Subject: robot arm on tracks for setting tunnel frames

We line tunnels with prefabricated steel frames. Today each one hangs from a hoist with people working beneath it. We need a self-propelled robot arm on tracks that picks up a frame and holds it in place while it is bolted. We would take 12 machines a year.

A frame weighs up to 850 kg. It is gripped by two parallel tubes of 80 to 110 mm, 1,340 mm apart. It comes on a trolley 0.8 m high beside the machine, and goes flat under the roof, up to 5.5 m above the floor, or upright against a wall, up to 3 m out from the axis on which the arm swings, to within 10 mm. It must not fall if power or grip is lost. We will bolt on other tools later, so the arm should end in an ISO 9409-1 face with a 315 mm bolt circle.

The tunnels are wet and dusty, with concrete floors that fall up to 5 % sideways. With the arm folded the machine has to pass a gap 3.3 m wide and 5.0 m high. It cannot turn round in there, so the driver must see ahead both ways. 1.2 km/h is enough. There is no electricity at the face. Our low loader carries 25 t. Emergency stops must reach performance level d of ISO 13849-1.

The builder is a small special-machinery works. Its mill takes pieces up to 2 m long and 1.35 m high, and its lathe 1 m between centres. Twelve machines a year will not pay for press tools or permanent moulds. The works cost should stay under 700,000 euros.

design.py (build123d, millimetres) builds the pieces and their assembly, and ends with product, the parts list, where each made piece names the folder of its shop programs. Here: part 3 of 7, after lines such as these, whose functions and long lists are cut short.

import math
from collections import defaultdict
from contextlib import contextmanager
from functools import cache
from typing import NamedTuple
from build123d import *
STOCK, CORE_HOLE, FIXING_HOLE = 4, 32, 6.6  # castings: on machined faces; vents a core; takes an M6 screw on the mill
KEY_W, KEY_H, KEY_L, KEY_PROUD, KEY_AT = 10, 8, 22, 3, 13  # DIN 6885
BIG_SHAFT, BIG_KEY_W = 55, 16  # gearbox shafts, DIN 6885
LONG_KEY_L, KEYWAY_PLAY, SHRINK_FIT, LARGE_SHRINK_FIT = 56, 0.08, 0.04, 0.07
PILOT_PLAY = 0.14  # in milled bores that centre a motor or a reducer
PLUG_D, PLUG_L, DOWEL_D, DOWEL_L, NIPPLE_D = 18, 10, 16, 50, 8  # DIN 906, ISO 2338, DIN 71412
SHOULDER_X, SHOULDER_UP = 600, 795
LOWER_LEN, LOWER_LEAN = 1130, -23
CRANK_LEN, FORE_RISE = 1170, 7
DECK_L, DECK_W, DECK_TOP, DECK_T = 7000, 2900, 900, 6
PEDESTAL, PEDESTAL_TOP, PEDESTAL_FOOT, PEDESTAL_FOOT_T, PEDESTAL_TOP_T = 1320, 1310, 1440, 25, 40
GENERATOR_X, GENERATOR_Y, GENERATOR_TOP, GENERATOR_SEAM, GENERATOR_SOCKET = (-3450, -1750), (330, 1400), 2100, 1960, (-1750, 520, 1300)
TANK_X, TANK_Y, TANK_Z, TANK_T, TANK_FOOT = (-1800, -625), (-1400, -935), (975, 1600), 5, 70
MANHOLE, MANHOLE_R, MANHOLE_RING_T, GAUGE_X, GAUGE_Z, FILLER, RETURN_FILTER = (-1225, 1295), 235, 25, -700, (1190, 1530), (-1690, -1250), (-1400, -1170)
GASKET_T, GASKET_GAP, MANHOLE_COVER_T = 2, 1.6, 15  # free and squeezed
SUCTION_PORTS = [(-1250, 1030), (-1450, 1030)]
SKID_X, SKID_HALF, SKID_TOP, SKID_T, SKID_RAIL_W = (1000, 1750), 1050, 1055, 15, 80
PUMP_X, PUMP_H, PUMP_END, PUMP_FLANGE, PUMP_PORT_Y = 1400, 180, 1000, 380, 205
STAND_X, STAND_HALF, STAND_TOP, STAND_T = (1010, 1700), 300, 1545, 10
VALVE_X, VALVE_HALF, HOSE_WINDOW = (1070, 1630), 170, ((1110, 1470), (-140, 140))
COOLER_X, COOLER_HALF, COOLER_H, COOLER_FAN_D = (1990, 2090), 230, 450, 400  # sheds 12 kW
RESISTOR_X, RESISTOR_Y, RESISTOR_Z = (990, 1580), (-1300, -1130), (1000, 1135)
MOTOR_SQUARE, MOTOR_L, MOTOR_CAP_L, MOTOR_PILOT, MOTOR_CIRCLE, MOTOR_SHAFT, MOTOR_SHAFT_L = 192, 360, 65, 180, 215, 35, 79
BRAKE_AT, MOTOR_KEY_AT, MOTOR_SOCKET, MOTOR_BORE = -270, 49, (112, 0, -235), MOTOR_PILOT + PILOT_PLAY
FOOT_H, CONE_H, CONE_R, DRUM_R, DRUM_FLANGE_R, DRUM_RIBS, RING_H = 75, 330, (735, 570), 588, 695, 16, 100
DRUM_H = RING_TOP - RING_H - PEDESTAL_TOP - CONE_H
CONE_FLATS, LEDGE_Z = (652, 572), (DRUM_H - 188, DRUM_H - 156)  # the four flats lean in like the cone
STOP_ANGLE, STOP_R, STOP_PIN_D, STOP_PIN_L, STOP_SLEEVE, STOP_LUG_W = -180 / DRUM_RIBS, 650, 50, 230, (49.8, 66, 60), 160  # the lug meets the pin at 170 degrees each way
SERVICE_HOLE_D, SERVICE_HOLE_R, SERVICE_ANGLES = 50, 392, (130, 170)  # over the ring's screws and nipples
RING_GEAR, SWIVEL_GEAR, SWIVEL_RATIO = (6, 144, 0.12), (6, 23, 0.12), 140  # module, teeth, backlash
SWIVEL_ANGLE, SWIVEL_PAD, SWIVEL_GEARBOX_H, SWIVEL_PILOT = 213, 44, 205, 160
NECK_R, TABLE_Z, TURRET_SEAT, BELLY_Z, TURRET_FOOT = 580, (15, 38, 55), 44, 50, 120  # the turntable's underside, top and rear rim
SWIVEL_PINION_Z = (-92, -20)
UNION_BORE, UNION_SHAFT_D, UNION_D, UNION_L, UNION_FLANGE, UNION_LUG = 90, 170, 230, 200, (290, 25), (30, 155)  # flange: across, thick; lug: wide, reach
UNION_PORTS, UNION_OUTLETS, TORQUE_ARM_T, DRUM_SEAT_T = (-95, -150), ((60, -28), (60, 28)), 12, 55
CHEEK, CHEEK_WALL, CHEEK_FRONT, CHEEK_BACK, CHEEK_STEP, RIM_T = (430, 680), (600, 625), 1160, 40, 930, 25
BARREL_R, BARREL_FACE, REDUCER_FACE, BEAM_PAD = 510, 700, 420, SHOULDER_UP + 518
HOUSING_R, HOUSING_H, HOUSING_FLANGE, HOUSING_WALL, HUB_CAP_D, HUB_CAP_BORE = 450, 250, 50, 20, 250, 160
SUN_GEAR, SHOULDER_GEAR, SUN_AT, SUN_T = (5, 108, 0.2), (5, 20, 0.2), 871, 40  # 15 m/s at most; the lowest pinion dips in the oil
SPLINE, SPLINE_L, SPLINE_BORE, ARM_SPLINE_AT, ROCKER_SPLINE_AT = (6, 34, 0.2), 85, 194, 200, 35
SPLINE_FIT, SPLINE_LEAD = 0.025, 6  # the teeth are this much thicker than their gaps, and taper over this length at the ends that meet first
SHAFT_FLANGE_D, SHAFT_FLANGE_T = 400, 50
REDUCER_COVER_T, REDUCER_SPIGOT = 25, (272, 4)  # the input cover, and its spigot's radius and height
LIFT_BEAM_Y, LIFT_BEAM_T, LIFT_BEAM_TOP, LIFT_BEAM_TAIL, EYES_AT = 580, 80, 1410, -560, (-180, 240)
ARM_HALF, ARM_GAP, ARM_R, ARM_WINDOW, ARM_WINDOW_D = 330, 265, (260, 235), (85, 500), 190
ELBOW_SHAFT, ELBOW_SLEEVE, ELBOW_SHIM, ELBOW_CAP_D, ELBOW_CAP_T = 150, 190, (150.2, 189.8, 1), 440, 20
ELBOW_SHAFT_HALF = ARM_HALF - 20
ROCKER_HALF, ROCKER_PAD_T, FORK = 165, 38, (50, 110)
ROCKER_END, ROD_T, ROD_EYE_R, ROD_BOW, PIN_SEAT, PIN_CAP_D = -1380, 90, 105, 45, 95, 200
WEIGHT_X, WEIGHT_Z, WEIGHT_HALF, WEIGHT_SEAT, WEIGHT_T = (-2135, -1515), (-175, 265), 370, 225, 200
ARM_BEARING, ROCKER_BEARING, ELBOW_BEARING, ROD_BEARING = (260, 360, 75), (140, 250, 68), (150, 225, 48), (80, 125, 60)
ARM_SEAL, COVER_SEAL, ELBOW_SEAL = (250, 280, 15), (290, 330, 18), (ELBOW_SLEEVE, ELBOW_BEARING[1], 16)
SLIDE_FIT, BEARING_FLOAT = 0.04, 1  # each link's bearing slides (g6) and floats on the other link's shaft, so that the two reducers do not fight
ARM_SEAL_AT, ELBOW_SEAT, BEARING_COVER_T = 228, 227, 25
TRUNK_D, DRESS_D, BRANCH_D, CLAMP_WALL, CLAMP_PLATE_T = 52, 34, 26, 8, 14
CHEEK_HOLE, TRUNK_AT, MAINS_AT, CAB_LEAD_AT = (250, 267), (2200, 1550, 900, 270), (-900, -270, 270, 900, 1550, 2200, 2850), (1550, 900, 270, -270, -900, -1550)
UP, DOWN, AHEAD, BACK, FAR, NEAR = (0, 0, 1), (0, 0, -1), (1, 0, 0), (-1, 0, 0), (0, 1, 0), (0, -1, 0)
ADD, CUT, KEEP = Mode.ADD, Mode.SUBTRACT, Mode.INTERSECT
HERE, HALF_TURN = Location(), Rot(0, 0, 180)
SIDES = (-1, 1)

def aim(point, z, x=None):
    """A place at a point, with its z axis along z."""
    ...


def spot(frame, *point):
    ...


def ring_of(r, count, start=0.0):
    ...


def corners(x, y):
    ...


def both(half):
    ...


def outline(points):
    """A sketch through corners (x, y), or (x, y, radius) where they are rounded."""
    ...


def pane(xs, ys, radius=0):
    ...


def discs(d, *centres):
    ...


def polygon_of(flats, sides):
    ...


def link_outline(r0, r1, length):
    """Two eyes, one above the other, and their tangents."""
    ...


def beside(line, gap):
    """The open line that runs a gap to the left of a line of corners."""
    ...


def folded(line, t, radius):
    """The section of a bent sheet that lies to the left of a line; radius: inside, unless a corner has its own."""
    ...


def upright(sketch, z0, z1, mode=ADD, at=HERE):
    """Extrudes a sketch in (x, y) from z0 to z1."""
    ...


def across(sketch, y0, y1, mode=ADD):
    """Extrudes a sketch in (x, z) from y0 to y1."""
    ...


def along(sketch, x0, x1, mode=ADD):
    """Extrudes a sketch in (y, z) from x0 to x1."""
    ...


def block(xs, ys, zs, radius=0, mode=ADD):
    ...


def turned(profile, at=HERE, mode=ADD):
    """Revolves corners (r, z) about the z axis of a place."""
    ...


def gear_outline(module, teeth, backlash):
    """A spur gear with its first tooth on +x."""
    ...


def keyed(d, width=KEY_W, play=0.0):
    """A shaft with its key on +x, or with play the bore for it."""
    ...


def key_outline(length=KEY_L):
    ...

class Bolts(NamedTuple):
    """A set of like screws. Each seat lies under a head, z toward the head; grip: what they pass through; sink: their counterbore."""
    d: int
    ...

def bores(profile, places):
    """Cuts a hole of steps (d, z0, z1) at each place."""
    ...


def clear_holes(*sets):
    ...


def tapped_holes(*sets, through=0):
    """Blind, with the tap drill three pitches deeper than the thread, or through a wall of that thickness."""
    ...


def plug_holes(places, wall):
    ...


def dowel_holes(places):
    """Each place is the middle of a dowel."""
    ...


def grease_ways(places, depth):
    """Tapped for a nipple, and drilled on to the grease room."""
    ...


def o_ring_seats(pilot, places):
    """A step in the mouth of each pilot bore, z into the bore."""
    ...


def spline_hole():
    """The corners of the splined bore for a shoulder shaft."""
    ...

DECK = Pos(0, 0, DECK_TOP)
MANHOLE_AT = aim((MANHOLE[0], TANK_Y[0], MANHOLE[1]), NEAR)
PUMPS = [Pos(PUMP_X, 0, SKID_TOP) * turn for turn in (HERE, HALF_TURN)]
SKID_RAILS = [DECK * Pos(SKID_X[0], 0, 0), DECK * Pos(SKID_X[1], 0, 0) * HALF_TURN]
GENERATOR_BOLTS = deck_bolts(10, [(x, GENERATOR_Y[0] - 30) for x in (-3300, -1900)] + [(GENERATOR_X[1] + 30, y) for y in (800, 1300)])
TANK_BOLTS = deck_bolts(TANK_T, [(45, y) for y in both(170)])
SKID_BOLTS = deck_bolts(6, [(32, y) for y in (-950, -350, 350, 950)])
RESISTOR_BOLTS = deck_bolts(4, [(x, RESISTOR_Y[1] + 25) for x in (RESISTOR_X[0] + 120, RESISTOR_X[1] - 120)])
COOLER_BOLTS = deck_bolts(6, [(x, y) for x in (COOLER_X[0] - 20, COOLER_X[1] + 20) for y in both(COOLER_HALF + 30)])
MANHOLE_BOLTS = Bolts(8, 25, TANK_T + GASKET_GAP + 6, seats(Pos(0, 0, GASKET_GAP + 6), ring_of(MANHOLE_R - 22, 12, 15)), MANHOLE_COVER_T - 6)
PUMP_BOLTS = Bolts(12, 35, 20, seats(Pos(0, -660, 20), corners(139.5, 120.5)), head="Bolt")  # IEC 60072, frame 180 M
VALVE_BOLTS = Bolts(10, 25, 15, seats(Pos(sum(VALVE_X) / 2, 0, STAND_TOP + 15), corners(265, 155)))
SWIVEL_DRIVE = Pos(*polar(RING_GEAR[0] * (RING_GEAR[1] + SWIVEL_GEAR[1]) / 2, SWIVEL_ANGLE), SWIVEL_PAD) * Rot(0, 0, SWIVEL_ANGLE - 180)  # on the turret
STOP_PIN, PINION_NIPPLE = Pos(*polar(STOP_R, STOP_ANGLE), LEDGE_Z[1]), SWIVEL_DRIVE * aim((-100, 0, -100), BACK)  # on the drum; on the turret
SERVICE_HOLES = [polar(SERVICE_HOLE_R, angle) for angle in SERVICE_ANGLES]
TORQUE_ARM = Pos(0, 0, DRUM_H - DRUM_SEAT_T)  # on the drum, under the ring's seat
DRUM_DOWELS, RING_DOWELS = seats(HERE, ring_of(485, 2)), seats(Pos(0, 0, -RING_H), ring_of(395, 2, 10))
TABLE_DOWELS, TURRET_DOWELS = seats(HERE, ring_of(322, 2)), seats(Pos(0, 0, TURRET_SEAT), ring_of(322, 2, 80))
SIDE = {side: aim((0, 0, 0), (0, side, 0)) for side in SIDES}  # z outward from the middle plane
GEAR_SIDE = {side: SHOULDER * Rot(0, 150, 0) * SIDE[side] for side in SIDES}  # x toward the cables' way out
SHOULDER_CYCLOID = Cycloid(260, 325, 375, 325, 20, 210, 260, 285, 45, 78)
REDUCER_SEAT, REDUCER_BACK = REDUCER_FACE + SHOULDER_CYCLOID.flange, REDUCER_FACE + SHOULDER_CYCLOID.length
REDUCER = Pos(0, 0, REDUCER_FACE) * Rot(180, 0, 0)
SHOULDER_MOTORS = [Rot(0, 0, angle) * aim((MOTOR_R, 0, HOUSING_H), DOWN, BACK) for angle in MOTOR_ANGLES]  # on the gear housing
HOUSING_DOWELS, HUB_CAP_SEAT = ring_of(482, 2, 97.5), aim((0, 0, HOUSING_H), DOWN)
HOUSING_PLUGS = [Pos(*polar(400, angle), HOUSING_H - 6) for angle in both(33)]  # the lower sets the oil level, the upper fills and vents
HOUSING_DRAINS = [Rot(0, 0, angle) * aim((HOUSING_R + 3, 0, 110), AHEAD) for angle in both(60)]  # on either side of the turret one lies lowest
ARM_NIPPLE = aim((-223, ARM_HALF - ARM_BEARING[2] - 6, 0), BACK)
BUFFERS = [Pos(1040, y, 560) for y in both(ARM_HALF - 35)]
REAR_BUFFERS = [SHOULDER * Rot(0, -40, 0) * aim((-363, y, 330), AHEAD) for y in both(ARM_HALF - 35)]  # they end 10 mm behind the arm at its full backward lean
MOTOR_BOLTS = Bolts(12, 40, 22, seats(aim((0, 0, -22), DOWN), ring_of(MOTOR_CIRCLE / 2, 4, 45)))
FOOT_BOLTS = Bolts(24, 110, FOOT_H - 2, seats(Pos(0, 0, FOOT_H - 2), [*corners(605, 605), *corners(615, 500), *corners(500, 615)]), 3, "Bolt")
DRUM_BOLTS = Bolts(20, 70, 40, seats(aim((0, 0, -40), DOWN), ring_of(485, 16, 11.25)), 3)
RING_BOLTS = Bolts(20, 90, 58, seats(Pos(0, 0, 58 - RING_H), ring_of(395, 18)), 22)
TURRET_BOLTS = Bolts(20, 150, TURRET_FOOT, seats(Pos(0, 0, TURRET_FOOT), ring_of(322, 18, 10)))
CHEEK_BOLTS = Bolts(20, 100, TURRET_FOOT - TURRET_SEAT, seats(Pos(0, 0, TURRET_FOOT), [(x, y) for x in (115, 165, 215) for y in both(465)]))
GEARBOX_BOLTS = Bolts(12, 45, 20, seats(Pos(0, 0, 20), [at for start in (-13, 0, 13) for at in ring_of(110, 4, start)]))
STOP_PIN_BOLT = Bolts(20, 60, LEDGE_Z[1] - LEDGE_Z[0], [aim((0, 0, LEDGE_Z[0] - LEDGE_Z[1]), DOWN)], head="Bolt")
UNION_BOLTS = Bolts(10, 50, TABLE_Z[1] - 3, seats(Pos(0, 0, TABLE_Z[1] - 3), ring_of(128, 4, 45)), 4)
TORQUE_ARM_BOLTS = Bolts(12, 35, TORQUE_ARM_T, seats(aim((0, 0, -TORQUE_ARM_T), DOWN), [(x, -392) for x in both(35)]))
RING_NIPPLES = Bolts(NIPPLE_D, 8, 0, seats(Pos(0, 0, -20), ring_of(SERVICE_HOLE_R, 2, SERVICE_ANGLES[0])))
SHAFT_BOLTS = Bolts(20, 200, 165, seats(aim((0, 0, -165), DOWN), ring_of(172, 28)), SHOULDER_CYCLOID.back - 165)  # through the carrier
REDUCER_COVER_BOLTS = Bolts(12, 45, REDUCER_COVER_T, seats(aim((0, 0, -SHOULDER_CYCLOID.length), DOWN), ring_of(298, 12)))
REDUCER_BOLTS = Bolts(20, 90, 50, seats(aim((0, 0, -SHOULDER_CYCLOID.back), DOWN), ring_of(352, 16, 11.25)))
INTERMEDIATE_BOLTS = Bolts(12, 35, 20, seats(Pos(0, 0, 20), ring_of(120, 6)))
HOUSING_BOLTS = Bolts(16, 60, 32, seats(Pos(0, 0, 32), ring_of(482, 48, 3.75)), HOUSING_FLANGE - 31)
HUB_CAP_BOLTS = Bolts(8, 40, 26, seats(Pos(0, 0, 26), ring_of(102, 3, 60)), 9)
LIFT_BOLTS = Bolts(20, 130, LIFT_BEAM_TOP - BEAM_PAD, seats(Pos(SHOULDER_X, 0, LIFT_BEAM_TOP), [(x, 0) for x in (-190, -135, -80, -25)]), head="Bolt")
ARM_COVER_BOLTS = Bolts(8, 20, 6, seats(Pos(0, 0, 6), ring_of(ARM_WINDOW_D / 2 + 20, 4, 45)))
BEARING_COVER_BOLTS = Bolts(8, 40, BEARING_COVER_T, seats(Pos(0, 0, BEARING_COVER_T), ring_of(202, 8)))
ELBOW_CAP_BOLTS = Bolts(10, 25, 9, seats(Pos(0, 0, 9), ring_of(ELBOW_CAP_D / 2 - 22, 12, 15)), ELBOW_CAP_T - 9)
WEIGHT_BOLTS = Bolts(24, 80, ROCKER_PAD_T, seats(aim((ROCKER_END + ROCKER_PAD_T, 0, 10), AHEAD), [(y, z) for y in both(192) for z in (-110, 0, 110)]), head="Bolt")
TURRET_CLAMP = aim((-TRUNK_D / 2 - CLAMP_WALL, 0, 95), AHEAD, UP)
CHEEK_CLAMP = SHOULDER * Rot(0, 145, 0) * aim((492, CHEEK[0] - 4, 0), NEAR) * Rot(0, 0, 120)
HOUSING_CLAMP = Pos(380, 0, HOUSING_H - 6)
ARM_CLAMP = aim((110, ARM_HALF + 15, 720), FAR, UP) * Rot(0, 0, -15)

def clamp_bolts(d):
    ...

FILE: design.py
@cache
def make_tie_bridge():
    with BuildPart() as part:
        across(pane(both(32), (0, 9)) - pane(both(6), (0, 6)), -15, 15)
    return part.part


# ======== Generator, oil tank, pumps and braking resistor
@cache
def make_generator():
    (back, front), (near, far) = GENERATOR_X, GENERATOR_Y
    with BuildPart() as part:
        along(outline([(near, DECK_TOP), (far, DECK_TOP), (far, GENERATOR_TOP, 50), (near, GENERATOR_TOP, 50)]), back, front)
        for x in (back + 90, back + 890):
            for y in GENERATOR_Y:
                across(pane((x, x + 720), (1130, 1920), 30) - pane((x + 10, x + 710), (1140, 1910), 20), y - 8, y + 8, CUT)  # doors
                across(pane((x + 600, x + 670), (1460, 1580), 10), y - 15, y + 15, CUT)
        across(pane((front - 615, front - 125), (1620, 1830), 10), near, near + 20, CUT)  # the recess of its control panel
        upright(pane(GENERATOR_X, GENERATOR_Y) - pane((back + 6, front - 6), (near + 6, far - 6)), GENERATOR_SEAM, GENERATOR_SEAM + 8, CUT)  # under the roof
        for z in range(1250, 1900, 60):
            block((back, back + 20), (near + 150, far - 150), (z, z + 30), mode=CUT)  # louvres
        upright(discs(80, (back + 250, far - 250)) - discs(70, (back + 250, far - 250)), GENERATOR_TOP, GENERATOR_TOP + 60)
        for at in GENERATOR_BOLTS.at(DECK).seats:
            upright(pane(both(35), both(35), 8), -GENERATOR_BOLTS.grip, 0, at=at)
        clear_holes(GENERATOR_BOLTS.at(DECK))
    return part.part


@cache
def make_generator_panel():
    with BuildPart() as part:
        along(pane((700, 1360), (1530, 1850), 15), GENERATOR_X[1], GENERATOR_X[1] + 14)
        along(pane((1020, 1300), (1640, 1810), 6), GENERATOR_X[1] + 10, GENERATOR_X[1] + 14, CUT)
    return part.part


@cache
def make_tank_trough():
    (near, far), low, top = TANK_Y, TANK_Z[0], TANK_Z[1] - TANK_T
    with BuildPart() as part:
        along(folded([(near, top), (near, low), (far - TANK_T, low)], TANK_T, 6), TANK_X[0] + TANK_T, TANK_X[1] - TANK_T)
        across(discs(2 * MANHOLE_R - 90, MANHOLE) + discs(12.2, (GAUGE_X, GAUGE_Z[0] + 20), (GAUGE_X, GAUGE_Z[1] - 20)), near, near + TANK_T, CUT)
        clear_holes(MANHOLE_BOLTS.at(MANHOLE_AT))
    return part.part


@cache
def make_tank_hood():
    (near, far), (low, top) = TANK_Y, TANK_Z
    with BuildPart() as part:
        along(folded([(far, low), (far, top), (near, top)], TANK_T, 6), TANK_X[0] + TANK_T, TANK_X[1] - TANK_T)
        upright(discs(50.4, FILLER) + discs(110.4, RETURN_FILTER), top - TANK_T, top, CUT)
        across(discs(48.7, *SUCTION_PORTS), far - TANK_T, far, CUT)
    return part.part


@cache
def make_tank_end():
    with BuildPart() as part:
        across(folded([(0, TANK_Z[1] - DECK_TOP), (0, 0), (TANK_FOOT, 0)], TANK_T, 6), *both((TANK_Y[1] - TANK_Y[0]) / 2))
        clear_holes(TANK_BOLTS)
    return part.part


@cache
def make_manhole_ring():
    with BuildPart() as part:
        upright(discs(2 * MANHOLE_R) - discs(2 * MANHOLE_R - 90), -TANK_T - MANHOLE_RING_T, -TANK_T)
        tapped_holes(MANHOLE_BOLTS)
    return part.part


@cache
def make_manhole_gasket():
    with BuildPart() as part:
        upright(discs(2 * MANHOLE_R) - discs(2 * MANHOLE_R - 90), 0, GASKET_T)
        clear_holes(MANHOLE_BOLTS)
    return part.part


@cache
def make_manhole_cover():
    with BuildPart() as part:
        upright(discs(2 * MANHOLE_R), GASKET_GAP, GASKET_GAP + MANHOLE_COVER_T)
        clear_holes(MANHOLE_BOLTS)
    return part.part


@cache
def make_level_gauge():
    with BuildPart() as part:
        block(both(16), GAUGE_Z, (0, 18), 6)
        block(both(6), (GAUGE_Z[0] + 40, GAUGE_Z[1] - 40), (14, 18), 3, CUT)
        upright(discs(12, (0, GAUGE_Z[0] + 20), (0, GAUGE_Z[1] - 20)), -18, 0)
    return part.part


@cache
def make_filler_cap():
    with BuildPart() as part:
        turned([(0, -90), (25, -90), (25, 0), (40, 0), (40, 5), (26, 5), (26, 45), (42, 45), (42, 105, 12), (0, 105)])
    return part.part


@cache
def make_return_filter():
    with BuildPart() as part:
        turned([(0, -380), (55, -380), (55, 0), (90, 0), (90, 12), (68, 12), (68, 115), (80, 115), (80, 135, 6), (20, 145), (20, 165), (0, 165)])
    return part.part


@cache
def make_suction_valve():
    with BuildPart() as part:
        turned([(0, -20), (24.15, -20), (24.15, 0), (38, 0), (38, 60), (26, 60), (26, 80), (0, 80)])
        block(both(8), (34, 58), (22, 38))
        block(both(8), (58, 63), (22, 130))
    return part.part


@cache
def make_skid_rail():
    top = SKID_TOP - SKID_T - DECK_TOP
    with BuildPart() as part:
        across(folded([(-5, 0), (SKID_RAIL_W, 0), (SKID_RAIL_W, top)], 6, 8), *both(SKID_HALF))
        clear_holes(SKID_BOLTS)
    return part.part


@cache
def make_skid_plate():
    with BuildPart() as part:
        upright(pane(SKID_X, both(SKID_HALF), 20) - pane(*HOSE_WINDOW, 20), SKID_TOP - SKID_T, SKID_TOP)
        bores([(32, 300, 0)], SKID_BOLTS.at(*SKID_RAILS).seats)  # for a socket spanner
        tapped_holes(PUMP_BOLTS.at(*PUMPS), through=SKID_T)
    return part.part


@cache
def make_valve_stand():
    left, right = STAND_X
    with BuildPart() as part:
        across(folded([(right, SKID_TOP), (right, STAND_TOP), (left, STAND_TOP), (left, SKID_TOP)], STAND_T, 24), *both(STAND_HALF))
        along(pane(both(STAND_HALF - 35), (SKID_TOP + 50, STAND_TOP - 90), 30), left, right, CUT)
        block((VALVE_X[0] + 40, VALVE_X[1] - 40), HOSE_WINDOW[1], (STAND_TOP - STAND_T, STAND_TOP), 20, CUT)
        tapped_holes(VALVE_BOLTS, through=STAND_T)
    return part.part


@cache
def make_pump_set():
    axis, cowl = aim((0, 0, PUMP_H), NEAR), PUMP_END - 150
    with BuildPart() as part:
        turned([(0, PUMP_FLANGE - 60), (95, PUMP_FLANGE - 60), (170, PUMP_FLANGE), (170, PUMP_FLANGE + 25), (118, PUMP_FLANGE + 25), (118, cowl), (176, cowl), (176, PUMP_END, 50),
                (105, PUMP_END), (105, PUMP_END - 6), (35, PUMP_END - 6), (35, PUMP_END), (0, PUMP_END)], axis)
        for angle in range(45, 136, 15):
            upright(pane((110, 168), both(3)), PUMP_FLANGE + 25, cowl, at=axis * Rot(0, 0, angle))  # cooling fins
        for r in (55, 75, 95):
            upright(discs(2 * r) - discs(2 * r - 16), PUMP_END - 14, PUMP_END, CUT, axis)  # fan grille
        upright(pane(both(75), both(75), 25), 170, PUMP_FLANGE - 60, at=axis)
        block(both(165), (-810, -510), (0, PUMP_BOLTS.grip), 10)
        block(both(95), (-810, -510), (0, 115))
        block(both(80), (-640, -480), (PUMP_H + 100, PUMP_H + 250), 12)  # terminal box
        clear_holes(PUMP_BOLTS)
    return part.part


@cache
def make_valve_bank():
    left, right = VALVE_X
    with BuildPart() as part:
        block(VALVE_X, both(VALVE_HALF), (0, VALVE_BOLTS.grip), 10)
        block((left + 35, right - 35), both(VALVE_HALF - 30), (0, 90), 6)
        for k in range(5):
            block((left + 230 + 56 * k, left + 280 + 56 * k), both(70), (90, 160), 4)
            across(discs(44, (left + 255 + 56 * k, 125)), *both(150))
        turned([(0, 90), (55, 90), (55, 150), (62, 150), (62, 185, 12), (0, 185)], Pos(left + 110, -60, 0))
        upright(discs(70, (left + 370, 0)), 160, 215)
        clear_holes(VALVE_BOLTS.at(Pos(0, 0, -STAND_TOP)))
    return part.part


@cache
def make_oil_cooler():
    back, front = COOLER_X
    with BuildPart() as part:
        block(COOLER_X, both(COOLER_HALF), (0, COOLER_H), 6)
        along(discs(COOLER_FAN_D, (0, COOLER_H / 2)), front, front + 70)
        for z in range(65, COOLER_H - 65, 20):
            along(pane(both(COOLER_HALF), (z, z + 10)) & discs(COOLER_FAN_D - 30, (0, COOLER_H / 2)), back, front + 70, CUT)  # air ways
        along(discs(120, (0, COOLER_H / 2)), front, front + 110)
        for side in SIDES:
            block((back - 45, front + 45), (side * (COOLER_HALF - 20), side * (COOLER_HALF + 55)), (0, COOLER_BOLTS.grip), 8)
        clear_holes(COOLER_BOLTS)
    return part.part

@cache
def make_braking_resistor():
    far, (low, top) = RESISTOR_Y[1], RESISTOR_Z
    with BuildPart() as part:
        along(pane(RESISTOR_Y, RESISTOR_Z, 5) - [pane((y - 6, y + 6), (z, z + 6)) for y in RESISTOR_Y for z in range(low + 20, top - 15, 22)], *RESISTOR_X)
        for at in RESISTOR_BOLTS.seats:
            along(folded([(far - 30, low), (far - 30, DECK_TOP), (far + 50, DECK_TOP)], RESISTOR_BOLTS.grip, 4), at.position.X - 40, at.position.X + 40)
        clear_holes(RESISTOR_BOLTS.at(DECK))
    return part.part


# ======== Servo motor: the shaft points along z from the flange face
def motor_section():
    return polygon_of(MOTOR_SQUARE, 4) & Rot(0, 0, 45) * polygon_of(MOTOR_SQUARE + 2, 4)


@cache
def make_servo_stator():
    with BuildPart() as part:
        upright(motor_section(), BRAKE_AT, -MOTOR_BOLTS.grip)
        block(both(MOTOR_SQUARE / 2), both(MOTOR_SQUARE / 2), (-MOTOR_BOLTS.grip, 0), 10)
        upright(discs(MOTOR_PILOT - 0.04), 0, 4)
        along(discs(28, MOTOR_SOCKET[1:]), 90, MOTOR_SOCKET[0])  # M23 socket: power, brake and encoder
        turned([(0, 4), (22.55, 4), (22.55, -39.9), (56, -39.9), (56, -240.1), (22.55, -240.1), (22.55, BRAKE_AT), (0, BRAKE_AT)], mode=CUT)
        clear_holes(MOTOR_BOLTS)
    return part.part


@cache
def make_servo_rotor():
    with BuildPart() as part:
        turned([(0, MOTOR_SHAFT_L), (MOTOR_SHAFT / 2, MOTOR_SHAFT_L), (MOTOR_SHAFT / 2, 5), (22.5, 5), (22.5, -40), (55, -40), (55, -240), (22.5, -240),
                (22.5, -MOTOR_L + 10), (6, -MOTOR_L + 10), (6, -MOTOR_L - 30), (35, -MOTOR_L - 30), (35, -MOTOR_L - 33), (0, -MOTOR_L - 33)])
        upright(discs(140), BRAKE_AT - 32, BRAKE_AT - 22)  # brake disc
        along(Pos(0, MOTOR_KEY_AT) * key_outline(LONG_KEY_L), MOTOR_SHAFT / 2 + KEY_PROUD - KEY_H, MOTOR_SHAFT, CUT)
    return part.part


@cache
def make_servo_brake():
    with BuildPart() as part:
        upright(motor_section(), -MOTOR_L, BRAKE_AT)
        chamfer(part.edges().filter_by(Plane.XY), 2)
        upright(discs(46), -MOTOR_L, BRAKE_AT, CUT)
        upright(discs(144), BRAKE_AT - 32.3, BRAKE_AT - 21.7, CUT)
    return part.part


@cache
def make_servo_encoder():
    end = -MOTOR_L - MOTOR_CAP_L
    with BuildPart() as part:
        turned([(7, -MOTOR_L), (64, -MOTOR_L), (61, end, 8), (0, end), (0, end + 28), (38, end + 28), (38, end + 39), (7, end + 39)])
    return part.part


# ======== Cycloidal reducers: the output face looks along z
def cycloid_core(c, play=0.0):
    core, middle = min(c.carrier_r - 5, c.body_r - 40) + play, -(c.length + 25) / 2
    return [(0, 0), (c.carrier_r + play, 0), (c.carrier_r + play, -50 - play), (core, -50 - play), (core, middle + 25 + play), (core + 15, middle + 25 + play),
            (core + 15, middle - 25 - play), (core, middle - 25 - play), (core, 25 - c.length - play), (0, 25 - c.length - play)]


def cycloid_case(c, held_by, *tapped):
    with BuildPart() as part:
        turned([(0, -c.nose), (c.nose_r - 4, -c.nose), (c.nose_r - 0.03, -c.nose - 4), (c.nose_r - 0.03, -c.flange), (c.flange_r, -c.flange, 5), (c.flange_r, -c.back),
                (c.body_r - 0.03, -c.back), (c.body_r - 0.03, 2 - c.length), (c.body_r - 2, -c.length), (0, -c.length)])
        turned(cycloid_core(c, 0.1), mode=CUT)
        upright(discs(2 * c.input_r + 1), -c.length, 0, CUT)
        clear_holes(held_by)
        tapped_holes(*tapped)
    return part.part


def cycloid_carrier(c, bolts, front, dowels=(), holes=tapped_holes):
    r = c.input_r + 0.05
    with BuildPart() as part:
        turned(cycloid_core(c))
        turned([*front, (r, -60), (r, -99.9), (r + 8, -99.9), (r + 8, -120.1), (r, -120.1), (r, -c.length), (0, -c.length)], mode=CUT)
        holes(bolts)
        if dowels:
            dowel_holes(dowels)
    return part.part


def cycloid_input(c):
    """The eccentric shaft, without its bore or shaft end."""
    return [(0, -65), (c.input_r, -65), (c.input_r, -100), (c.input_r + 8, -100), (c.input_r + 8, -120), (c.input_r, -120), (c.input_r, 2 - c.length), (0, 2 - c.length)]


def input_sleeve(c, d, key_w, depth):
    with BuildPart() as part:
        turned(cycloid_input(c))
        upright(keyed(d + 0.03, key_w + 0.03, 0.3), -c.length, depth - c.length, CUT)
    return part.part


def spur_gear(gear, width, bore, key_w=KEY_W, tight=SHRINK_FIT):
    with BuildPart() as part:
        upright(gear_outline(*gear), 0, width)
        upright(keyed(bore - tight, key_w + KEYWAY_PLAY, 0.3), 0, width, CUT)
    return part.part


# ======== Base and swivel
def cone_flats(inset=0):
    """Cuts the four leaning flats."""
    low, top = (half - inset for half in CONE_FLATS)
    for side in SIDES:
        wedge = outline([(side * low, FOOT_H), (side * 900, FOOT_H), (side * 900, CONE_H + 20), (side * top, CONE_H + 20), (side * top, CONE_H)])
        across(wedge, *both(PEDESTAL), CUT)
        along(wedge, *both(PEDESTAL), CUT)


def base_cone_casting(stock=0):
    half, (low, top) = PEDESTAL / 2, CONE_R
    with BuildPart() as room:
        turned([(0, 0), (low - 20, 0), (low - 25, FOOT_H - 20, 40), (540, CONE_H - 42, 15), (450, CONE_H - 42), (448, CONE_H + 10), (0, CONE_H + 10)])
        block(both(CONE_FLATS[0] - 30), both(CONE_FLATS[0] - 30), (0, 2 * CONE_H), mode=KEEP)
        cone_flats(30)
    with BuildPart() as part:
        turned([(0, 8), (1000, 8), (1000, FOOT_H), (low, FOOT_H, 15), (top, CONE_H - 22), (top - 1, CONE_H + stock), (0, CONE_H + stock)])
        block(both(half), both(half), (0, 2 * CONE_H), 50, KEEP)
        cone_flats()
        for x, y in corners(1, 1):
            upright(outline([(x * 650, y * 650, 40), (x * 650, y * 455, 20), (x * 580, y * 455), (x * 455, y * 580), (x * 455, y * 650, 20)]), -stock, 8)
        add(room.part, mode=CUT)
    return part.part


@cache
def make_base_cone():
    with BuildPart() as part:
        add(base_cone_casting())
        clear_holes(FOOT_BOLTS, DRUM_BOLTS.at(Pos(0, 0, CONE_H)))
        dowel_holes([Pos(0, 0, CONE_H) * at for at in DRUM_DOWELS])
    return part.part


def swivel_drum_casting(stock=0):
    top, under = DRUM_H + stock, DRUM_H - 38
    with BuildPart() as part:
        turned([(455, -stock), (DRUM_R - 3, -stock), (DRUM_R - 3, 10), (DRUM_R + 3, under - 2, 10), (DRUM_FLANGE_R, under), (DRUM_FLANGE_R - 1, under + 22, 6), (432, DRUM_H - 8),
                (432, top), (355, top), (355, DRUM_H - DRUM_SEAT_T), (440, DRUM_H - DRUM_SEAT_T), (470, DRUM_H - 42), (DRUM_R - 18, DRUM_H - 48, 25), (DRUM_R - 22, 50, 20), (455, 48)])
        for k in range(DRUM_RIBS):
            rib = outline([(DRUM_R - 5, under - 125), (DRUM_R + 20, under - 120), (DRUM_FLANGE_R - 8, under - 12), (DRUM_FLANGE_R - 8, under + 5), (DRUM_R - 5, under + 5)])
            upright(rib, -10, 10, at=Rot(0, 0, 360 * k / DRUM_RIBS) * Location(Plane.XZ))
        upright(pane((DRUM_R - 5, DRUM_FLANGE_R - 15), both(105), 12), *LEDGE_Z, at=Rot(0, 0, STOP_ANGLE))  # the stop pin stands on this ledge
    return part.part


@cache
def make_swivel_drum():
    with BuildPart() as part:
        add(swivel_drum_casting())
        tapped_holes(DRUM_BOLTS, RING_BOLTS.at(Pos(0, 0, DRUM_H + RING_H)), TORQUE_ARM_BOLTS.at(TORQUE_ARM))
        dowel_holes(DRUM_DOWELS + [Pos(0, 0, DRUM_H + RING_H) * at for at in RING_DOWELS])
        bores([(STOP_PIN_D, 50, STOP_PIN_L)], [STOP_PIN])
        clear_holes(STOP_PIN_BOLT.at(STOP_PIN))
    return part.part


@cache
def make_stop_pin():
    with BuildPart() as part:
        upright(discs(STOP_SLEEVE[0]), 0, STOP_PIN_L)
        chamfer(part.edges().filter_by(GeomType.CIRCLE), 2)
        tapped_holes(STOP_PIN_BOLT)
    return part.part


@cache
def make_slewing_outer_ring():
    with BuildPart() as part:
        upright(gear_outline(*RING_GEAR), -RING_H, -20)
        turned([(0, 0), (360.1, 0), (360.1, -42), (370.1, -42), (370.1, -68), (360.1, -68), (360.1, -RING_H), (0, -RING_H)], mode=CUT)
        clear_holes(RING_BOLTS)
        tapped_holes(RING_NIPPLES)
        dowel_holes(RING_DOWELS)
    return part.part


@cache
def make_slewing_inner_ring():
    with BuildPart() as part:
        turned([(290, 0), (360, 0), (360, -42.1), (370, -42.1), (370, -67.9), (360, -67.9), (360, 10 - RING_H), (290, 10 - RING_H)])
        tapped_holes(TURRET_BOLTS)
        dowel_holes(TABLE_DOWELS)
    return part.part


@cache
def make_swivel_gearbox():
    top, pilot = SWIVEL_GEARBOX_H, SWIVEL_PILOT / 2 - 0.03
    with BuildPart() as part:
        turned([(0, -45), (pilot, -45), (pilot, 0), (125, 0), (125, 20), (0, 20)])
        block(both(80), both(80), (20, top - 25), 25)
        for angle in both(45):
            upright(outline([(90, 20), (124, 20), (124, 35), (90, top - 60)]), -8, 8, at=Rot(0, 0, angle) * Location(Plane.XZ))  # ribs
        block(both(MOTOR_SQUARE / 2 + 2), both(MOTOR_SQUARE / 2 + 2), (top - 25, top), 10)
        turned([(0, -45), (35.05, -45), (35.05, 4.9), (66, 4.9), (66, 100.1), (30.05, 100.1), (30.05, top - 6), (MOTOR_PILOT / 2, top - 6), (MOTOR_PILOT / 2, top), (0, top)], mode=CUT)
        clear_holes(GEARBOX_BOLTS)
        tapped_holes(MOTOR_BOLTS.at(aim((0, 0, top), DOWN)), through=25)
    return part.part


@cache
def make_swivel_gearbox_input():
    with BuildPart() as part:
        turned([(0, 80.2), (45, 80.2), (45, 100), (30, 100), (30, SWIVEL_GEARBOX_H - 15), (0, SWIVEL_GEARBOX_H - 15)])
        upright(keyed(MOTOR_SHAFT + 0.03, KEY_W + 0.03, 0.3), SWIVEL_GEARBOX_H - MOTOR_SHAFT_L - 2, SWIVEL_GEARBOX_H, CUT)
    return part.part


@cache
def make_swivel_gearbox_output():
    low, top = (z - SWIVEL_PAD for z in SWIVEL_PINION_Z)
    with BuildPart() as part:
        turned([(0, 80), (65, 80), (65, 5), (35, 5), (35, top), (0, top)])
        upright(gear_outline(*SWIVEL_GEAR), low, top)
    return part.part


def cheek_pads():
    return [pane((85, 245), (y - 32, y + 32), 20) for y in both(465)]


def turntable_casting(stock=0):
    (under, top, rim), seat, pinion = TABLE_Z, TURRET_SEAT + stock, spot(SWIVEL_DRIVE, 0, 0, 0)[:2]
    x, _, z = TURRET_CLAMP.position
    with BuildPart() as part:
        turned([(100, top), (285, top), (285, seat), (356, seat), (356, top), (420, top), (440, rim), (NECK_R - 3, rim, 8), (NECK_R, 5 - RING_H), (NECK_R - 18, 5 - RING_H),
                (NECK_R - 22, under, 12), (356, under), (356, -stock), (285, -stock), (285, under), (UNION_FLANGE[0] / 2, under), (UNION_FLANGE[0] / 2, -stock), (100, -stock)])
        upright(pane((CHEEK_BACK - 5, 600), both(600)) + discs(360, pinion) - discs(730), top, 100, CUT)
        for pad in cheek_pads():
            upright(pad, under, seat)
        upright(discs(200, pinion) - discs(2 * NECK_R - 40), 5 - RING_H, under + 5)
        upright(discs(260, pinion), under + 2, SWIVEL_PAD + stock)
        upright(discs(170, pinion), -RING_H, under + 2, CUT)
        upright(discs(SWIVEL_PILOT + PILOT_PLAY - 2 * stock, pinion), under, 100, CUT)
        across(outline([(-140, under + 3), (x, under + 3), (x, z + 25 + stock), (x - 48, z + 25 + stock), (x - 48, top - 3), (-140, top - 3)]), *both(55))
        lug = Rot(0, 0, STOP_ANGLE + 180)
        upright(pane((NECK_R - 16, STOP_R + 30), both(STOP_LUG_W / 2), 4), 5 - RING_H, under - 20, at=lug)
        upright(pane((NECK_R + 2, STOP_R + 10), both(STOP_LUG_W / 2 - 20), 10), -RING_H, under - 40, CUT, lug)
        upright(discs(SERVICE_HOLE_D, *SERVICE_HOLES), under, top, CUT)
    return part.part


@cache
def make_turntable():
    # Bolted under the turret, as the two in one casting would not go on the mill
    with BuildPart() as part:
        add(turntable_casting())
        clear_holes(TURRET_BOLTS, UNION_BOLTS)
        upright(discs(FIXING_HOLE, *ring_of(180, 12)), *TABLE_Z[:2], CUT)
        tapped_holes(GEARBOX_BOLTS.at(SWIVEL_DRIVE), through=SWIVEL_PAD - TABLE_Z[0])
        tapped_holes(CHEEK_BOLTS, through=TURRET_SEAT - TABLE_Z[0])
        tapped_holes(clamp_bolts(TRUNK_D).at(TURRET_CLAMP))
        dowel_holes(TABLE_DOWELS + TURRET_DOWELS)
        bores([(NIPPLE_D, 1, -17)], [PINION_NIPPLE])
    return part.part


def union_shaft(play=0.0):
    r, middle = UNION_SHAFT_D / 2 + play, sum(UNION_PORTS) / 2
    return [(r, -UNION_FLANGE[1]), (r, middle + 10 + play), (r + 8, middle + 10 + play), (r + 8, middle - 10 - play), (r, middle - 10 - play), (r, -UNION_L)]


@cache
def make_union_shaft():
    (d, t), bore = UNION_FLANGE, UNION_BORE / 2
    with BuildPart() as part:
        turned([(bore, 0, 6), (d / 2, 0), (d / 2, -t), *union_shaft(), (bore, -UNION_L, 20)])
        tapped_holes(UNION_BOLTS)
    return part.part


@cache
def make_union_housing():
    (wide, reach), top = UNION_LUG, -UNION_FLANGE[1] - 5
    with BuildPart() as part:
        upright(discs(UNION_D), -UNION_L, top)
        across(pane(both(wide / 2), (-UNION_L + 5, -UNION_L + 70), 10), UNION_D / 2 - 10, reach)
        turned([(0, -UNION_FLANGE[1]), *union_shaft(0.05), (0, -UNION_L)], mode=CUT)
    return part.part


@cache
def make_torque_arm():
    """Its fork keeps the union's housing from turning, and leaves it free otherwise."""
    (wide, reach), tip = UNION_LUG, UNION_D / 2 + 6
    with BuildPart() as part:
        upright(outline([(-42, tip, 6), (42, tip, 6), (60, 418, 12), (-60, 418, 12)]), -TORQUE_ARM_T, 0)
        block(both(wide / 2 + 1), (0, reach + 8), (-TORQUE_ARM_T, 0), 5, CUT)
        clear_holes(TORQUE_ARM_BOLTS)
    return part.part


@cache
def make_service_plug():
    r = SERVICE_HOLE_D / 2
    with BuildPart() as part:
        turned([(0, -12), (r - 1, -12), (r + 0.3, -9), (r + 0.3, 0), (r + 2.5, 0), (r + 2.5, 3), (0, 3)])
    return part.part


def belly(inset):
    """The turret's underside, from the neck round the front of the shoulder."""
    line = beside([(0, BELLY_Z), (435, BELLY_Z), (CHEEK_FRONT, 400), (CHEEK_FRONT, CHEEK_STEP)], inset)
    return [(*line[1], 600 - inset), (*line[2], 620 - inset)]


def turret_casting(stock=0):
    axis, front, bore = (SHOULDER_X, SHOULDER_UP), CHEEK_FRONT - RIM_T, SHOULDER_CYCLOID.nose_r + PILOT_PLAY / 2 - stock
    hub, floor = SHOULDER_CYCLOID.flange_r + 5, pane((-10, CHEEK_FRONT), (0, TURRET_FOOT))  # the floor leads the tilting moment from the cheeks to the ring
    side_view = outline([(CHEEK_BACK, BELLY_Z), *belly(0), (CHEEK_FRONT, CHEEK_STEP), (75, CHEEK_STEP), (75, 735), (CHEEK_BACK, 735)]) + discs(2 * BARREL_R, axis)
    pocket = outline([(CHEEK_BACK + RIM_T, BELLY_Z + RIM_T, 20), *belly(RIM_T), (front, CHEEK_STEP - RIM_T), (CHEEK_BACK + RIM_T, 700)]) - discs(2 * BARREL_R, axis)
    with BuildPart() as part:
        across(side_view, *both(CHEEK[1]))
        upright(discs(2 * NECK_R - 30) & pane((330, NECK_R), both(NECK_R)), BELLY_Z + 1, 135)
        across(outline([(0, BELLY_Z + RIM_T), *belly(RIM_T), (front, 1500), (0, 1500)]) - floor, *both(CHEEK[0]), CUT)
        block((900, 1300), both(CHEEK[0]), (BUFFERS[0].position.Z - 10, 1500), mode=CUT)
        turned([(0, TURRET_SEAT - stock), (356, TURRET_SEAT - stock), (356, TURRET_FOOT), (0, TURRET_FOOT)])
        upright(discs(570), 0, TURRET_FOOT, CUT)  # the cables' way up
        for pad in cheek_pads():
            upright(pad, TURRET_SEAT - stock, BELLY_Z + 5)
        for side, at in zip(SIDES, REAR_BUFFERS):
            upright(pane((-42 * side, 225 * side), both(55)), -100, 0, at=at)  # a lug that runs on behind the barrel
        for side in SIDES:
            across(pocket, side * CHEEK_WALL[1], side * CHEEK[1], CUT)
            across(pocket - floor, side * CHEEK[0], side * CHEEK_WALL[0], CUT)
            across(discs(2 * BARREL_R - 2, axis), side * CHEEK[1], side * (BARREL_FACE + stock))
            turned([(0, CHEEK[0]), (475, CHEEK[0]), (473, 480), (485, 490), (483, CHEEK_WALL[0], 20), (hub + 15, CHEEK_WALL[0]), (hub + 5, 570), (bore, 570), (bore, REDUCER_SEAT + stock),
                    (hub, REDUCER_SEAT + stock), (hub, CHEEK_WALL[1]), (455, CHEEK_WALL[1], 12), (457, BARREL_FACE + 10), (0, BARREL_FACE + 10)], GEAR_SIDE[side], CUT)
            block((SHOULDER_X - 220, SHOULDER_X + 220), [side * LIFT_BEAM_Y + y for y in both(45)], (BEAM_PAD - 62, BEAM_PAD + stock))
            across(Pos(*CHEEK_HOLE) * pane(both(75), both(75), 50), side * 560, side * 660, CUT)
        for at in BUFFERS:
            x, y, z = at.position
            across(outline([(x - 45, z), (x + 50, z), (x + 50, z - 25), (x - 45, z - 158)]), y - 36, y + 36)
        upright(pane(both(25), both(50), 8), -35, 0, at=CHEEK_CLAMP)
    return part.part


@cache
def make_turret():
    with BuildPart() as part:
        add(turret_casting())
        clear_holes(TURRET_BOLTS, CHEEK_BOLTS)
        upright(discs(FIXING_HOLE, *ring_of(305, 18), *ring_of(340, 18)), 0, TURRET_FOOT, CUT)
        across(discs(FIXING_HOLE, *[(x, 160) for x in range(110, 480, 90)], (110, 250), (110, 340), (110, 430)), *both(CHEEK[1]), CUT)
        tapped_holes(LIFT_BOLTS.at(*[Pos(0, y, 0) for y in both(LIFT_BEAM_Y)]), Bolts(12, 20, 0, BUFFERS + REAR_BUFFERS),
                     REDUCER_BOLTS.at(REDUCER).at(*GEAR_SIDE.values()), HOUSING_BOLTS.at(Pos(0, 0, BARREL_FACE)).at(*GEAR_SIDE.values()),
                     clamp_bolts(DRESS_D).at(CHEEK_CLAMP))
        dowel_holes(TURRET_DOWELS + [frame * Pos(*at, BARREL_FACE) for frame in GEAR_SIDE.values() for at in HOUSING_DOWELS])
    return part.part


@cache
def make_arm_buffer():
    with BuildPart() as part:
        turned([(0, -20), (6, -20), (6, 0), (40, 0), (36, 100, 12), (0, 100)])
    return part.part


@cache
def make_lifting_beam():
    axis, r = (SHOULDER_X, SHOULDER_UP), LIFT_BEAM_TOP - SHOULDER_UP
    shape = outline([(LIFT_BEAM_TAIL, LIFT_BEAM_TOP - 95), (300, 1120), (SHOULDER_X, 700), (SHOULDER_X + r, 700), (SHOULDER_X + r, LIFT_BEAM_TOP, r), (LIFT_BEAM_TAIL, LIFT_BEAM_TOP)])
    shape -= [discs(2 * BARREL_R + 8, axis), pane((SHOULDER_X - 226, SHOULDER_X + 226), (0, BEAM_PAD)), pane((0, 2000), (0, CHEEK_STEP + 5))]
    with BuildPart() as part:
        across(shape, *both(LIFT_BEAM_T / 2))
        clear_holes(LIFT_BOLTS)
        tapped_holes(Bolts(36, 54, 0, [Pos(x, 0, LIFT_BEAM_TOP) for x in EYES_AT]))
    return part.part


@cache
def make_lifting_eye():
    with BuildPart() as part:
        turned([(0, -54), (18, -54), (18, 0), (37.5, 0), (37.5, 12), (20, 28), (0, 28)])
        turned([(35, -14, 12), (63, -14, 12), (63, 14, 12), (35, 14, 12)], aim((0, 0, 66), FAR))
    return part.part


# ======== Shoulder drives
@cache
def make_shoulder_reducer_case():
    c, (spigot, high) = SHOULDER_CYCLOID, REDUCER_SPIGOT
    with BuildPart() as part:
        add(cycloid_case(c, REDUCER_BOLTS))
        bores([(2 * spigot, high - c.back, -c.back), (2 * c.flange_r, -c.back, -c.length)], [HERE])
        tapped_holes(REDUCER_COVER_BOLTS)
    return part.part


@cache
def make_reducer_cover():
    c, (spigot, high), relief = SHOULDER_CYCLOID, REDUCER_SPIGOT, SHOULDER_CYCLOID.carrier_r - 2
    with BuildPart() as part:
        turned([(c.input_r + 0.5, -c.length), (c.body_r, -c.length, 2), (c.body_r, -c.back), (spigot - 0.03, -c.back), (spigot - 0.03, high - 1.5 - c.back),
                (spigot - 1, high - 0.5 - c.back), (relief, high - 0.5 - c.back), (relief, -c.back - 1), (c.input_r + 0.5, -c.back - 1)])
        clear_holes(REDUCER_COVER_BOLTS)
        tapped_holes(INTERMEDIATE_BOLTS.at(Pos(0, 0, REDUCER_BACK)).within(REDUCER), through=REDUCER_COVER_T)
    return part.part


@cache
def make_shoulder_reducer_carrier():
    return cycloid_carrier(SHOULDER_CYCLOID, SHAFT_BOLTS, [(0, 0), (101, 0), (100, -1), (100, -12), (20, -12), (20, -60)], holes=clear_holes)


@cache
def make_shoulder_reducer_input():
    return input_sleeve(SHOULDER_CYCLOID, BIG_SHAFT, BIG_KEY_W, 95)


def shoulder_shaft(spline_at, inner, outer):
    """inner: the corners before the spline; outer: those between its run-out groove and the neck under the flange."""
    flange, r, groove = REDUCER_FACE - SHAFT_FLANGE_T, SHAFT_FLANGE_D / 2, SPLINE[0] * (SPLINE[1] / 2 - 1.25) - 2
    with BuildPart() as part:
        turned([*inner, (groove, spline_at), (groove, spline_at + SPLINE_L + 45), *outer, (COVER_SEAL[0] / 2, flange, 5), (r, flange), (r, REDUCER_FACE),
                (99.98, REDUCER_FACE), (99.98, REDUCER_FACE + 5), (99, REDUCER_FACE + 6), (0, REDUCER_FACE + 6)])
        upright(gear_outline(*SPLINE), spline_at, spline_at + SPLINE_L)
        turned([(groove + 3, spline_at), (groove + 17, spline_at), (groove + 17, spline_at + SPLINE_LEAD)], mode=CUT)
        tapped_holes(SHAFT_BOLTS.at(REDUCER), through=SHAFT_FLANGE_T)
    return part.part


@cache
def make_lower_arm_shaft():
    seat, nose, shoulder = (ROCKER_BEARING[0] - SLIDE_FIT) / 2, ROCKER_HALF - ROCKER_BEARING[2], ROCKER_HALF + BEARING_FLOAT
    return shoulder_shaft(ARM_SPLINE_AT, [(0, nose), (seat - 2, nose), (seat, nose + 4), (seat, shoulder), (80, shoulder), (80, ARM_SPLINE_AT)], [(COVER_SEAL[0] / 2, ARM_HALF)])


@cache
def make_rocker_shaft():
    land, seat, neck, start, shoulder = ARM_SEAL[0] / 2, (ARM_BEARING[0] - SLIDE_FIT) / 2, COVER_SEAL[0] / 2, ARM_HALF - ARM_BEARING[2], ARM_HALF + BEARING_FLOAT
    return shoulder_shaft(ROCKER_SPLINE_AT, [(0, ROCKER_SPLINE_AT)],
                          [(land - 1.5, ROCKER_HALF), (land, ROCKER_HALF + 5), (land, start - 8), (seat, start), (seat, shoulder), (neck - 1.5, shoulder), (neck, shoulder + 3)])


@cache
def make_intermediate_reducer():
    with BuildPart() as part:
        turned([(35.05, 0), (140, 0), (140, 20), (100, 20), (100, 145, 15), (35.05, 145), (35.05, 110.1), (81, 110.1), (81, 29.9), (35.05, 29.9)])
        clear_holes(INTERMEDIATE_BOLTS)
    return part.part


@cache
def make_intermediate_input():
    seat = SUN_AT - REDUCER_BACK
    with BuildPart() as part:
        turned([(0, 85.2), (50, 85.2), (50, 110), (35, 110), (35, seat), (0, seat)])
        upright(keyed(BIG_SHAFT, BIG_KEY_W), seat, seat + SUN_T)
    return part.part


@cache
def make_intermediate_output():
    with BuildPart() as part:
        turned([(0, 85), (80, 85), (80, 30), (35, 30), (35, 0), (0, 0)])
        upright(keyed(BIG_SHAFT, BIG_KEY_W), -90, 0)
    return part.part


@cache
def make_sun_gear():
    with BuildPart() as part:
        add(spur_gear(SUN_GEAR, SUN_T, BIG_SHAFT, BIG_KEY_W))
        upright(discs(115, *ring_of(160, 6, 30)), 0, SUN_T, CUT)
    return part.part


@cache
def make_shoulder_pinion():
    return spur_gear(SHOULDER_GEAR, SUN_T, MOTOR_SHAFT)


def gear_housing_casting(stock=0):
    face, inner, centres = HOUSING_H - 6, HOUSING_R - HOUSING_WALL, [spot(at, 0, 0, 0)[:2] for at in SHOULDER_MOTORS]
    with BuildPart() as part:
        turned([(inner + 6, -stock), (BARREL_R - 2, -stock), (BARREL_R - 3, HOUSING_FLANGE, 6), (HOUSING_R + 6, HOUSING_FLANGE, 8), (HOUSING_R, face, 18), (0, face),
                (0, face - HOUSING_WALL), (inner, face - HOUSING_WALL, 10)])
        for at in SHOULDER_MOTORS:
            upright(pane(both(MOTOR_SQUARE / 2 + 1), both(MOTOR_SQUARE / 2 + 1), 14), -stock, 10, at=at)
        upright(discs(HUB_CAP_D + 4), face - 5, HOUSING_H + stock)
        bosses = [spot(at, 0, 0, 0)[:2] for at in MOTOR_BOLTS.at(*SHOULDER_MOTORS).seats + clamp_bolts(BRANCH_D).at(HOUSING_CLAMP).seats]
        upright(discs(30, *bosses), face - HOUSING_WALL - 9, face - 5)  # they keep the screw holes out of the oil
        upright(discs(MOTOR_BORE - 2 * stock, *centres) + discs(HUB_CAP_BORE - 2 * stock), 150, HOUSING_H + 10, CUT)
    return part.part


@cache
def make_gear_housing():
    with BuildPart() as part:
        add(gear_housing_casting())
        clear_holes(HOUSING_BOLTS)
        upright(discs(FIXING_HOLE, *ring_of(482, 24)) + discs(DOWEL_D, *HOUSING_DOWELS), 0, HOUSING_FLANGE, CUT)
        tapped_holes(MOTOR_BOLTS.at(*SHOULDER_MOTORS), HUB_CAP_BOLTS.at(Pos(0, 0, HOUSING_H)), clamp_bolts(BRANCH_D).at(HOUSING_CLAMP))
        o_ring_seats(MOTOR_PILOT, SHOULDER_MOTORS)
        o_ring_seats(HUB_CAP_BORE, [HUB_CAP_SEAT])
        plug_holes(HOUSING_PLUGS, HOUSING_WALL)
        plug_holes(HOUSING_DRAINS, HOUSING_WALL + 4)
    return part.part


@cache
def make_hub_cap():
    pilot = HUB_CAP_BORE / 2 - 0.1
    with BuildPart() as part:
        turned([(0, -10), (pilot - 1, -10), (pilot, -9), (pilot, 0), (HUB_CAP_D / 2 - 1, 0), (HUB_CAP_D / 2 - 1, 35, 8), (0, 35)])
        clear_holes(HUB_CAP_BOLTS)
    return part.part


# ======== Lower arm
def spline_mouth(end, stock):
    """Corners of the cast funnel that leads a shoulder shaft into its splined bore."""
    r = SPLINE_BORE / 2
    return [(r - stock, end - SPLINE_LEAD - stock / 3), (r + 3 * SPLINE_LEAD, end)]


def lower_arm_casting(stock=0):
    wall, face, elbow = ARM_HALF - 6, ARM_HALF + stock, (0, LOWER_LEN)
    shape = link_outline(*ARM_R, LOWER_LEN)
    cross_box = outline([(-145, 455, 50), (55, 880, 40), (230, 760, 40), (236, 275, 40), (0, 285, 50)])
    room = outline([(-118, 459, 28), (64, 846, 20), (208, 748, 20), (213, 298, 20), (11, 307, 28)])
    pocket = link_outline(ARM_R[0] - 25, ARM_R[1] - 25, LOWER_LEN) - [discs(480), discs(440, elbow), pane(both(300), (270, 880))]
    seat, seal, spline_end = ARM_BEARING[1] / 2 - stock, ARM_SEAL[1] / 2 - stock, ARM_SPLINE_AT + SPLINE_L
    with BuildPart() as part:
        across(shape, *both(wall))
        fillet(part.edges().filter_by(Plane.XZ), 10)
        across(pane(both(400), (-400, 1600)) - cross_box, *both(ARM_GAP), CUT)
        across(room, *both(wall - 28), CUT)
        for side in SIDES:
            across(pocket, side * ARM_GAP, side * (wall - 28), CUT)
            across(discs(ELBOW_CAP_D + 4, elbow, (0, 0)) + discs(ARM_WINDOW_D + 80, ARM_WINDOW), side * (wall - 5), side * face)
            across(discs(ELBOW_SLEEVE - 2 * stock, elbow) + discs(ARM_WINDOW_D, ARM_WINDOW), side * 200, side * 400, CUT)
        turned([(0, ARM_SPLINE_AT), (165, ARM_SPLINE_AT, 8), (175, ARM_GAP), (0, ARM_GAP)], SIDE[-1])
        turned([(0, 150), (SPLINE_BORE / 2 - stock, 150), *spline_mouth(spline_end, stock), (120, spline_end), (122, 400), (0, 400)], SIDE[-1], CUT)
        turned([(0, ARM_SEAL_AT - 8), (220, ARM_SEAL_AT - 8, 8), (224, ARM_GAP), (0, ARM_GAP)], SIDE[1])
        turned([(0, 150), (132, 150), (132, ARM_SEAL_AT + stock), (seal, ARM_SEAL_AT + stock), (seal, ARM_SEAL_AT + ARM_SEAL[2]), (165, ARM_SEAL_AT + ARM_SEAL[2]),
                (165, face - ARM_BEARING[2]), (seat, face - ARM_BEARING[2]), (seat, 400), (0, 400)], SIDE[1], CUT)
        upright(pane(both(25), both(50), 8), wall - 5 - ARM_CLAMP.position.Y, stock, at=ARM_CLAMP)
    return part.part


@cache
def make_lower_arm():
    faces = [SIDE[side] * Pos(0, 0, ARM_HALF) for side in SIDES]
    with BuildPart() as part:
        add(lower_arm_casting())
        upright(outline(spline_hole()), ARM_SPLINE_AT, ARM_SPLINE_AT + SPLINE_L, CUT, SIDE[-1])
        across(discs(FIXING_HOLE, *ring_of(232, 24), *[(x, LOWER_LEN + z) for x, z in ring_of(165, 24)]), *both(ARM_HALF), CUT)
        tapped_holes(ELBOW_CAP_BOLTS.at(*faces).at(Pos(0, 0, LOWER_LEN)), ARM_COVER_BOLTS.at(*faces).at(Pos(ARM_WINDOW[0], 0, ARM_WINDOW[1])),
                     BEARING_COVER_BOLTS.at(faces[1]), clamp_bolts(DRESS_D).at(ARM_CLAMP))
        grease_ways([ARM_NIPPLE], 62)
    return part.part


@cache
def make_arm_cover():
    with BuildPart() as part:
        upright(discs(ARM_WINDOW_D + 76), 0, ARM_COVER_BOLTS.grip)
        clear_holes(ARM_COVER_BOLTS)
    return part.part


@cache
def make_bearing_cover():
    with BuildPart() as part:
        upright(discs(ELBOW_CAP_D) - discs(COVER_SEAL[1]), 0, BEARING_COVER_T)
        clear_holes(BEARING_COVER_BOLTS)
    return part.part


@cache
def make_elbow_shaft():
    """A sliding fit (g6) in both bearings, which the sleeves clamp."""
    with BuildPart() as part:
        upright(discs(ELBOW_SHAFT - 0.03), *both(ELBOW_SHAFT_HALF))
        chamfer(part.edges().filter_by(GeomType.CIRCLE), 2)
    return part.part

@cache
def make_elbow_sleeve():
    """It slides in, so that the cap can press it on the bearing; its lip keeps the shaft in."""
    bore, seat, lip, end = ELBOW_SHAFT / 2, ELBOW_SLEEVE / 2 - 0.04, ELBOW_SHAFT_HALF + 0.3, ARM_HALF - ELBOW_SHIM[2]
    with BuildPart() as part:
        turned([(bore + 1, ELBOW_SEAT), (88, ELBOW_SEAT), (seat, ELBOW_SEAT + 8), (seat, end), (bore - 10, end), (bore - 10, lip), (bore, lip), (bore, ELBOW_SEAT + 1)])
    return part.part


@cache
def make_elbow_cap():
    with BuildPart() as part:
        upright(discs(ELBOW_CAP_D), 0, ELBOW_CAP_T)
        clear_holes(ELBOW_CAP_BOLTS)
    return part.part


# ======== Rocker, rod and counterweight
def rod_room():
    """Where the rod swings, in the rocker and the main weight."""
    return outline([(-560, -300), (-560, 330), (-1800, 330), (-CRANK_LEN - 150, -45), (-CRANK_LEN - 150, -300)])


def rocker_casting(stock=0):
    pin, web, seat = (-CRANK_LEN, 0), FORK[1] - 5, ROCKER_BEARING[1] / 2 - stock
    floor, spline = ROCKER_BEARING[2] - ROCKER_HALF - stock, (ROCKER_SPLINE_AT, ROCKER_SPLINE_AT + SPLINE_L)
    with BuildPart() as part:
        across(outline([(0, -160), (0, 160), (ROCKER_END + 20, 125), (ROCKER_END + 20, -125)]), *both(web))
        fillet(part.edges().group_by(SortBy.LENGTH)[-1], 12)
        turned([(0, -ROCKER_HALF), (185, -ROCKER_HALF, 12), (185, 0), (168, 60), (165, ROCKER_HALF - 6, 12), (140, ROCKER_HALF - 6), (140, ROCKER_HALF + stock), (0, ROCKER_HALF + stock)], SIDE[1])
        along(pane(both(WEIGHT_SEAT), (-150, 170), 30), ROCKER_END - stock, ROCKER_END + ROCKER_PAD_T)
        along(pane((-150, -55), both(50), 10), 150, 186 + stock)  # under the sprue; its foot on the mill
        across(discs(PIN_CAP_D + 10, pin), *both(FORK[1] + stock))
        across(rod_room(), *both(FORK[0]), CUT)
        for side in SIDES:
            across(outline([(-100, -135), (-100, 135), (-525, 120, 30), (-525, -120, 30)]) - discs(360 - 15 * side), side * 30, side * 200, CUT)
        across(discs(PIN_SEAT - 2 * stock, pin), -200, 200, CUT)
        turned([(0, -200), (seat, -200), (seat, floor), (112, floor), (112, -77), (145, -67), (145, spline[0]), (SPLINE_BORE / 2 - stock, spline[0]),
                *spline_mouth(spline[1], stock), (116, spline[1]), (117, 200), (0, 200)], SIDE[1], CUT)
    return part.part


@cache
def make_rocker():
    with BuildPart() as part:
        add(rocker_casting())
        upright(outline(spline_hole()), ROCKER_SPLINE_AT, ROCKER_SPLINE_AT + SPLINE_L, CUT, SIDE[1])
        clear_holes(WEIGHT_BOLTS)
        across(discs(FIXING_HOLE, *[(x, z) for x in range(-490, -230, 50) for z in both(85)]), -50, 50, CUT)
        along(discs(FIXING_HOLE, *[(y, z + dz) for half in (182, 208) for y in both(half) for z in (-45, 65) for dz in both(15)]), ROCKER_END, ROCKER_END + ROCKER_PAD_T, CUT)
    return part.part


def parallel_rod_casting(stock=0):
    eyes, middle, seat = [(0, 0), (0, LOWER_LEN)], LOWER_LEN / 2, ROD_BEARING[1] - 2 * stock
    with BuildPart() as part:
        across(outline([(-72, 0), (72, 0), (72 - 1.4 * ROD_BOW, middle, 2900), (72, LOWER_LEN), (-72, LOWER_LEN), (-72 - 1.4 * ROD_BOW, middle, 3000)]), -34, 34)
        fillet([edge for edge in part.edges().filter_by(Plane.XZ) if edge.length > 150], 14)
        across(discs(2 * ROD_EYE_R, *eyes), -ROD_T / 2 - stock, ROD_T / 2 + 1)
        across(discs(seat, *eyes), -ROD_T, ROD_BEARING[2] / 2 - stock, CUT)
        across(discs(ROD_BEARING[1] - 12, *eyes), -ROD_T, ROD_T, CUT)
    return part.part
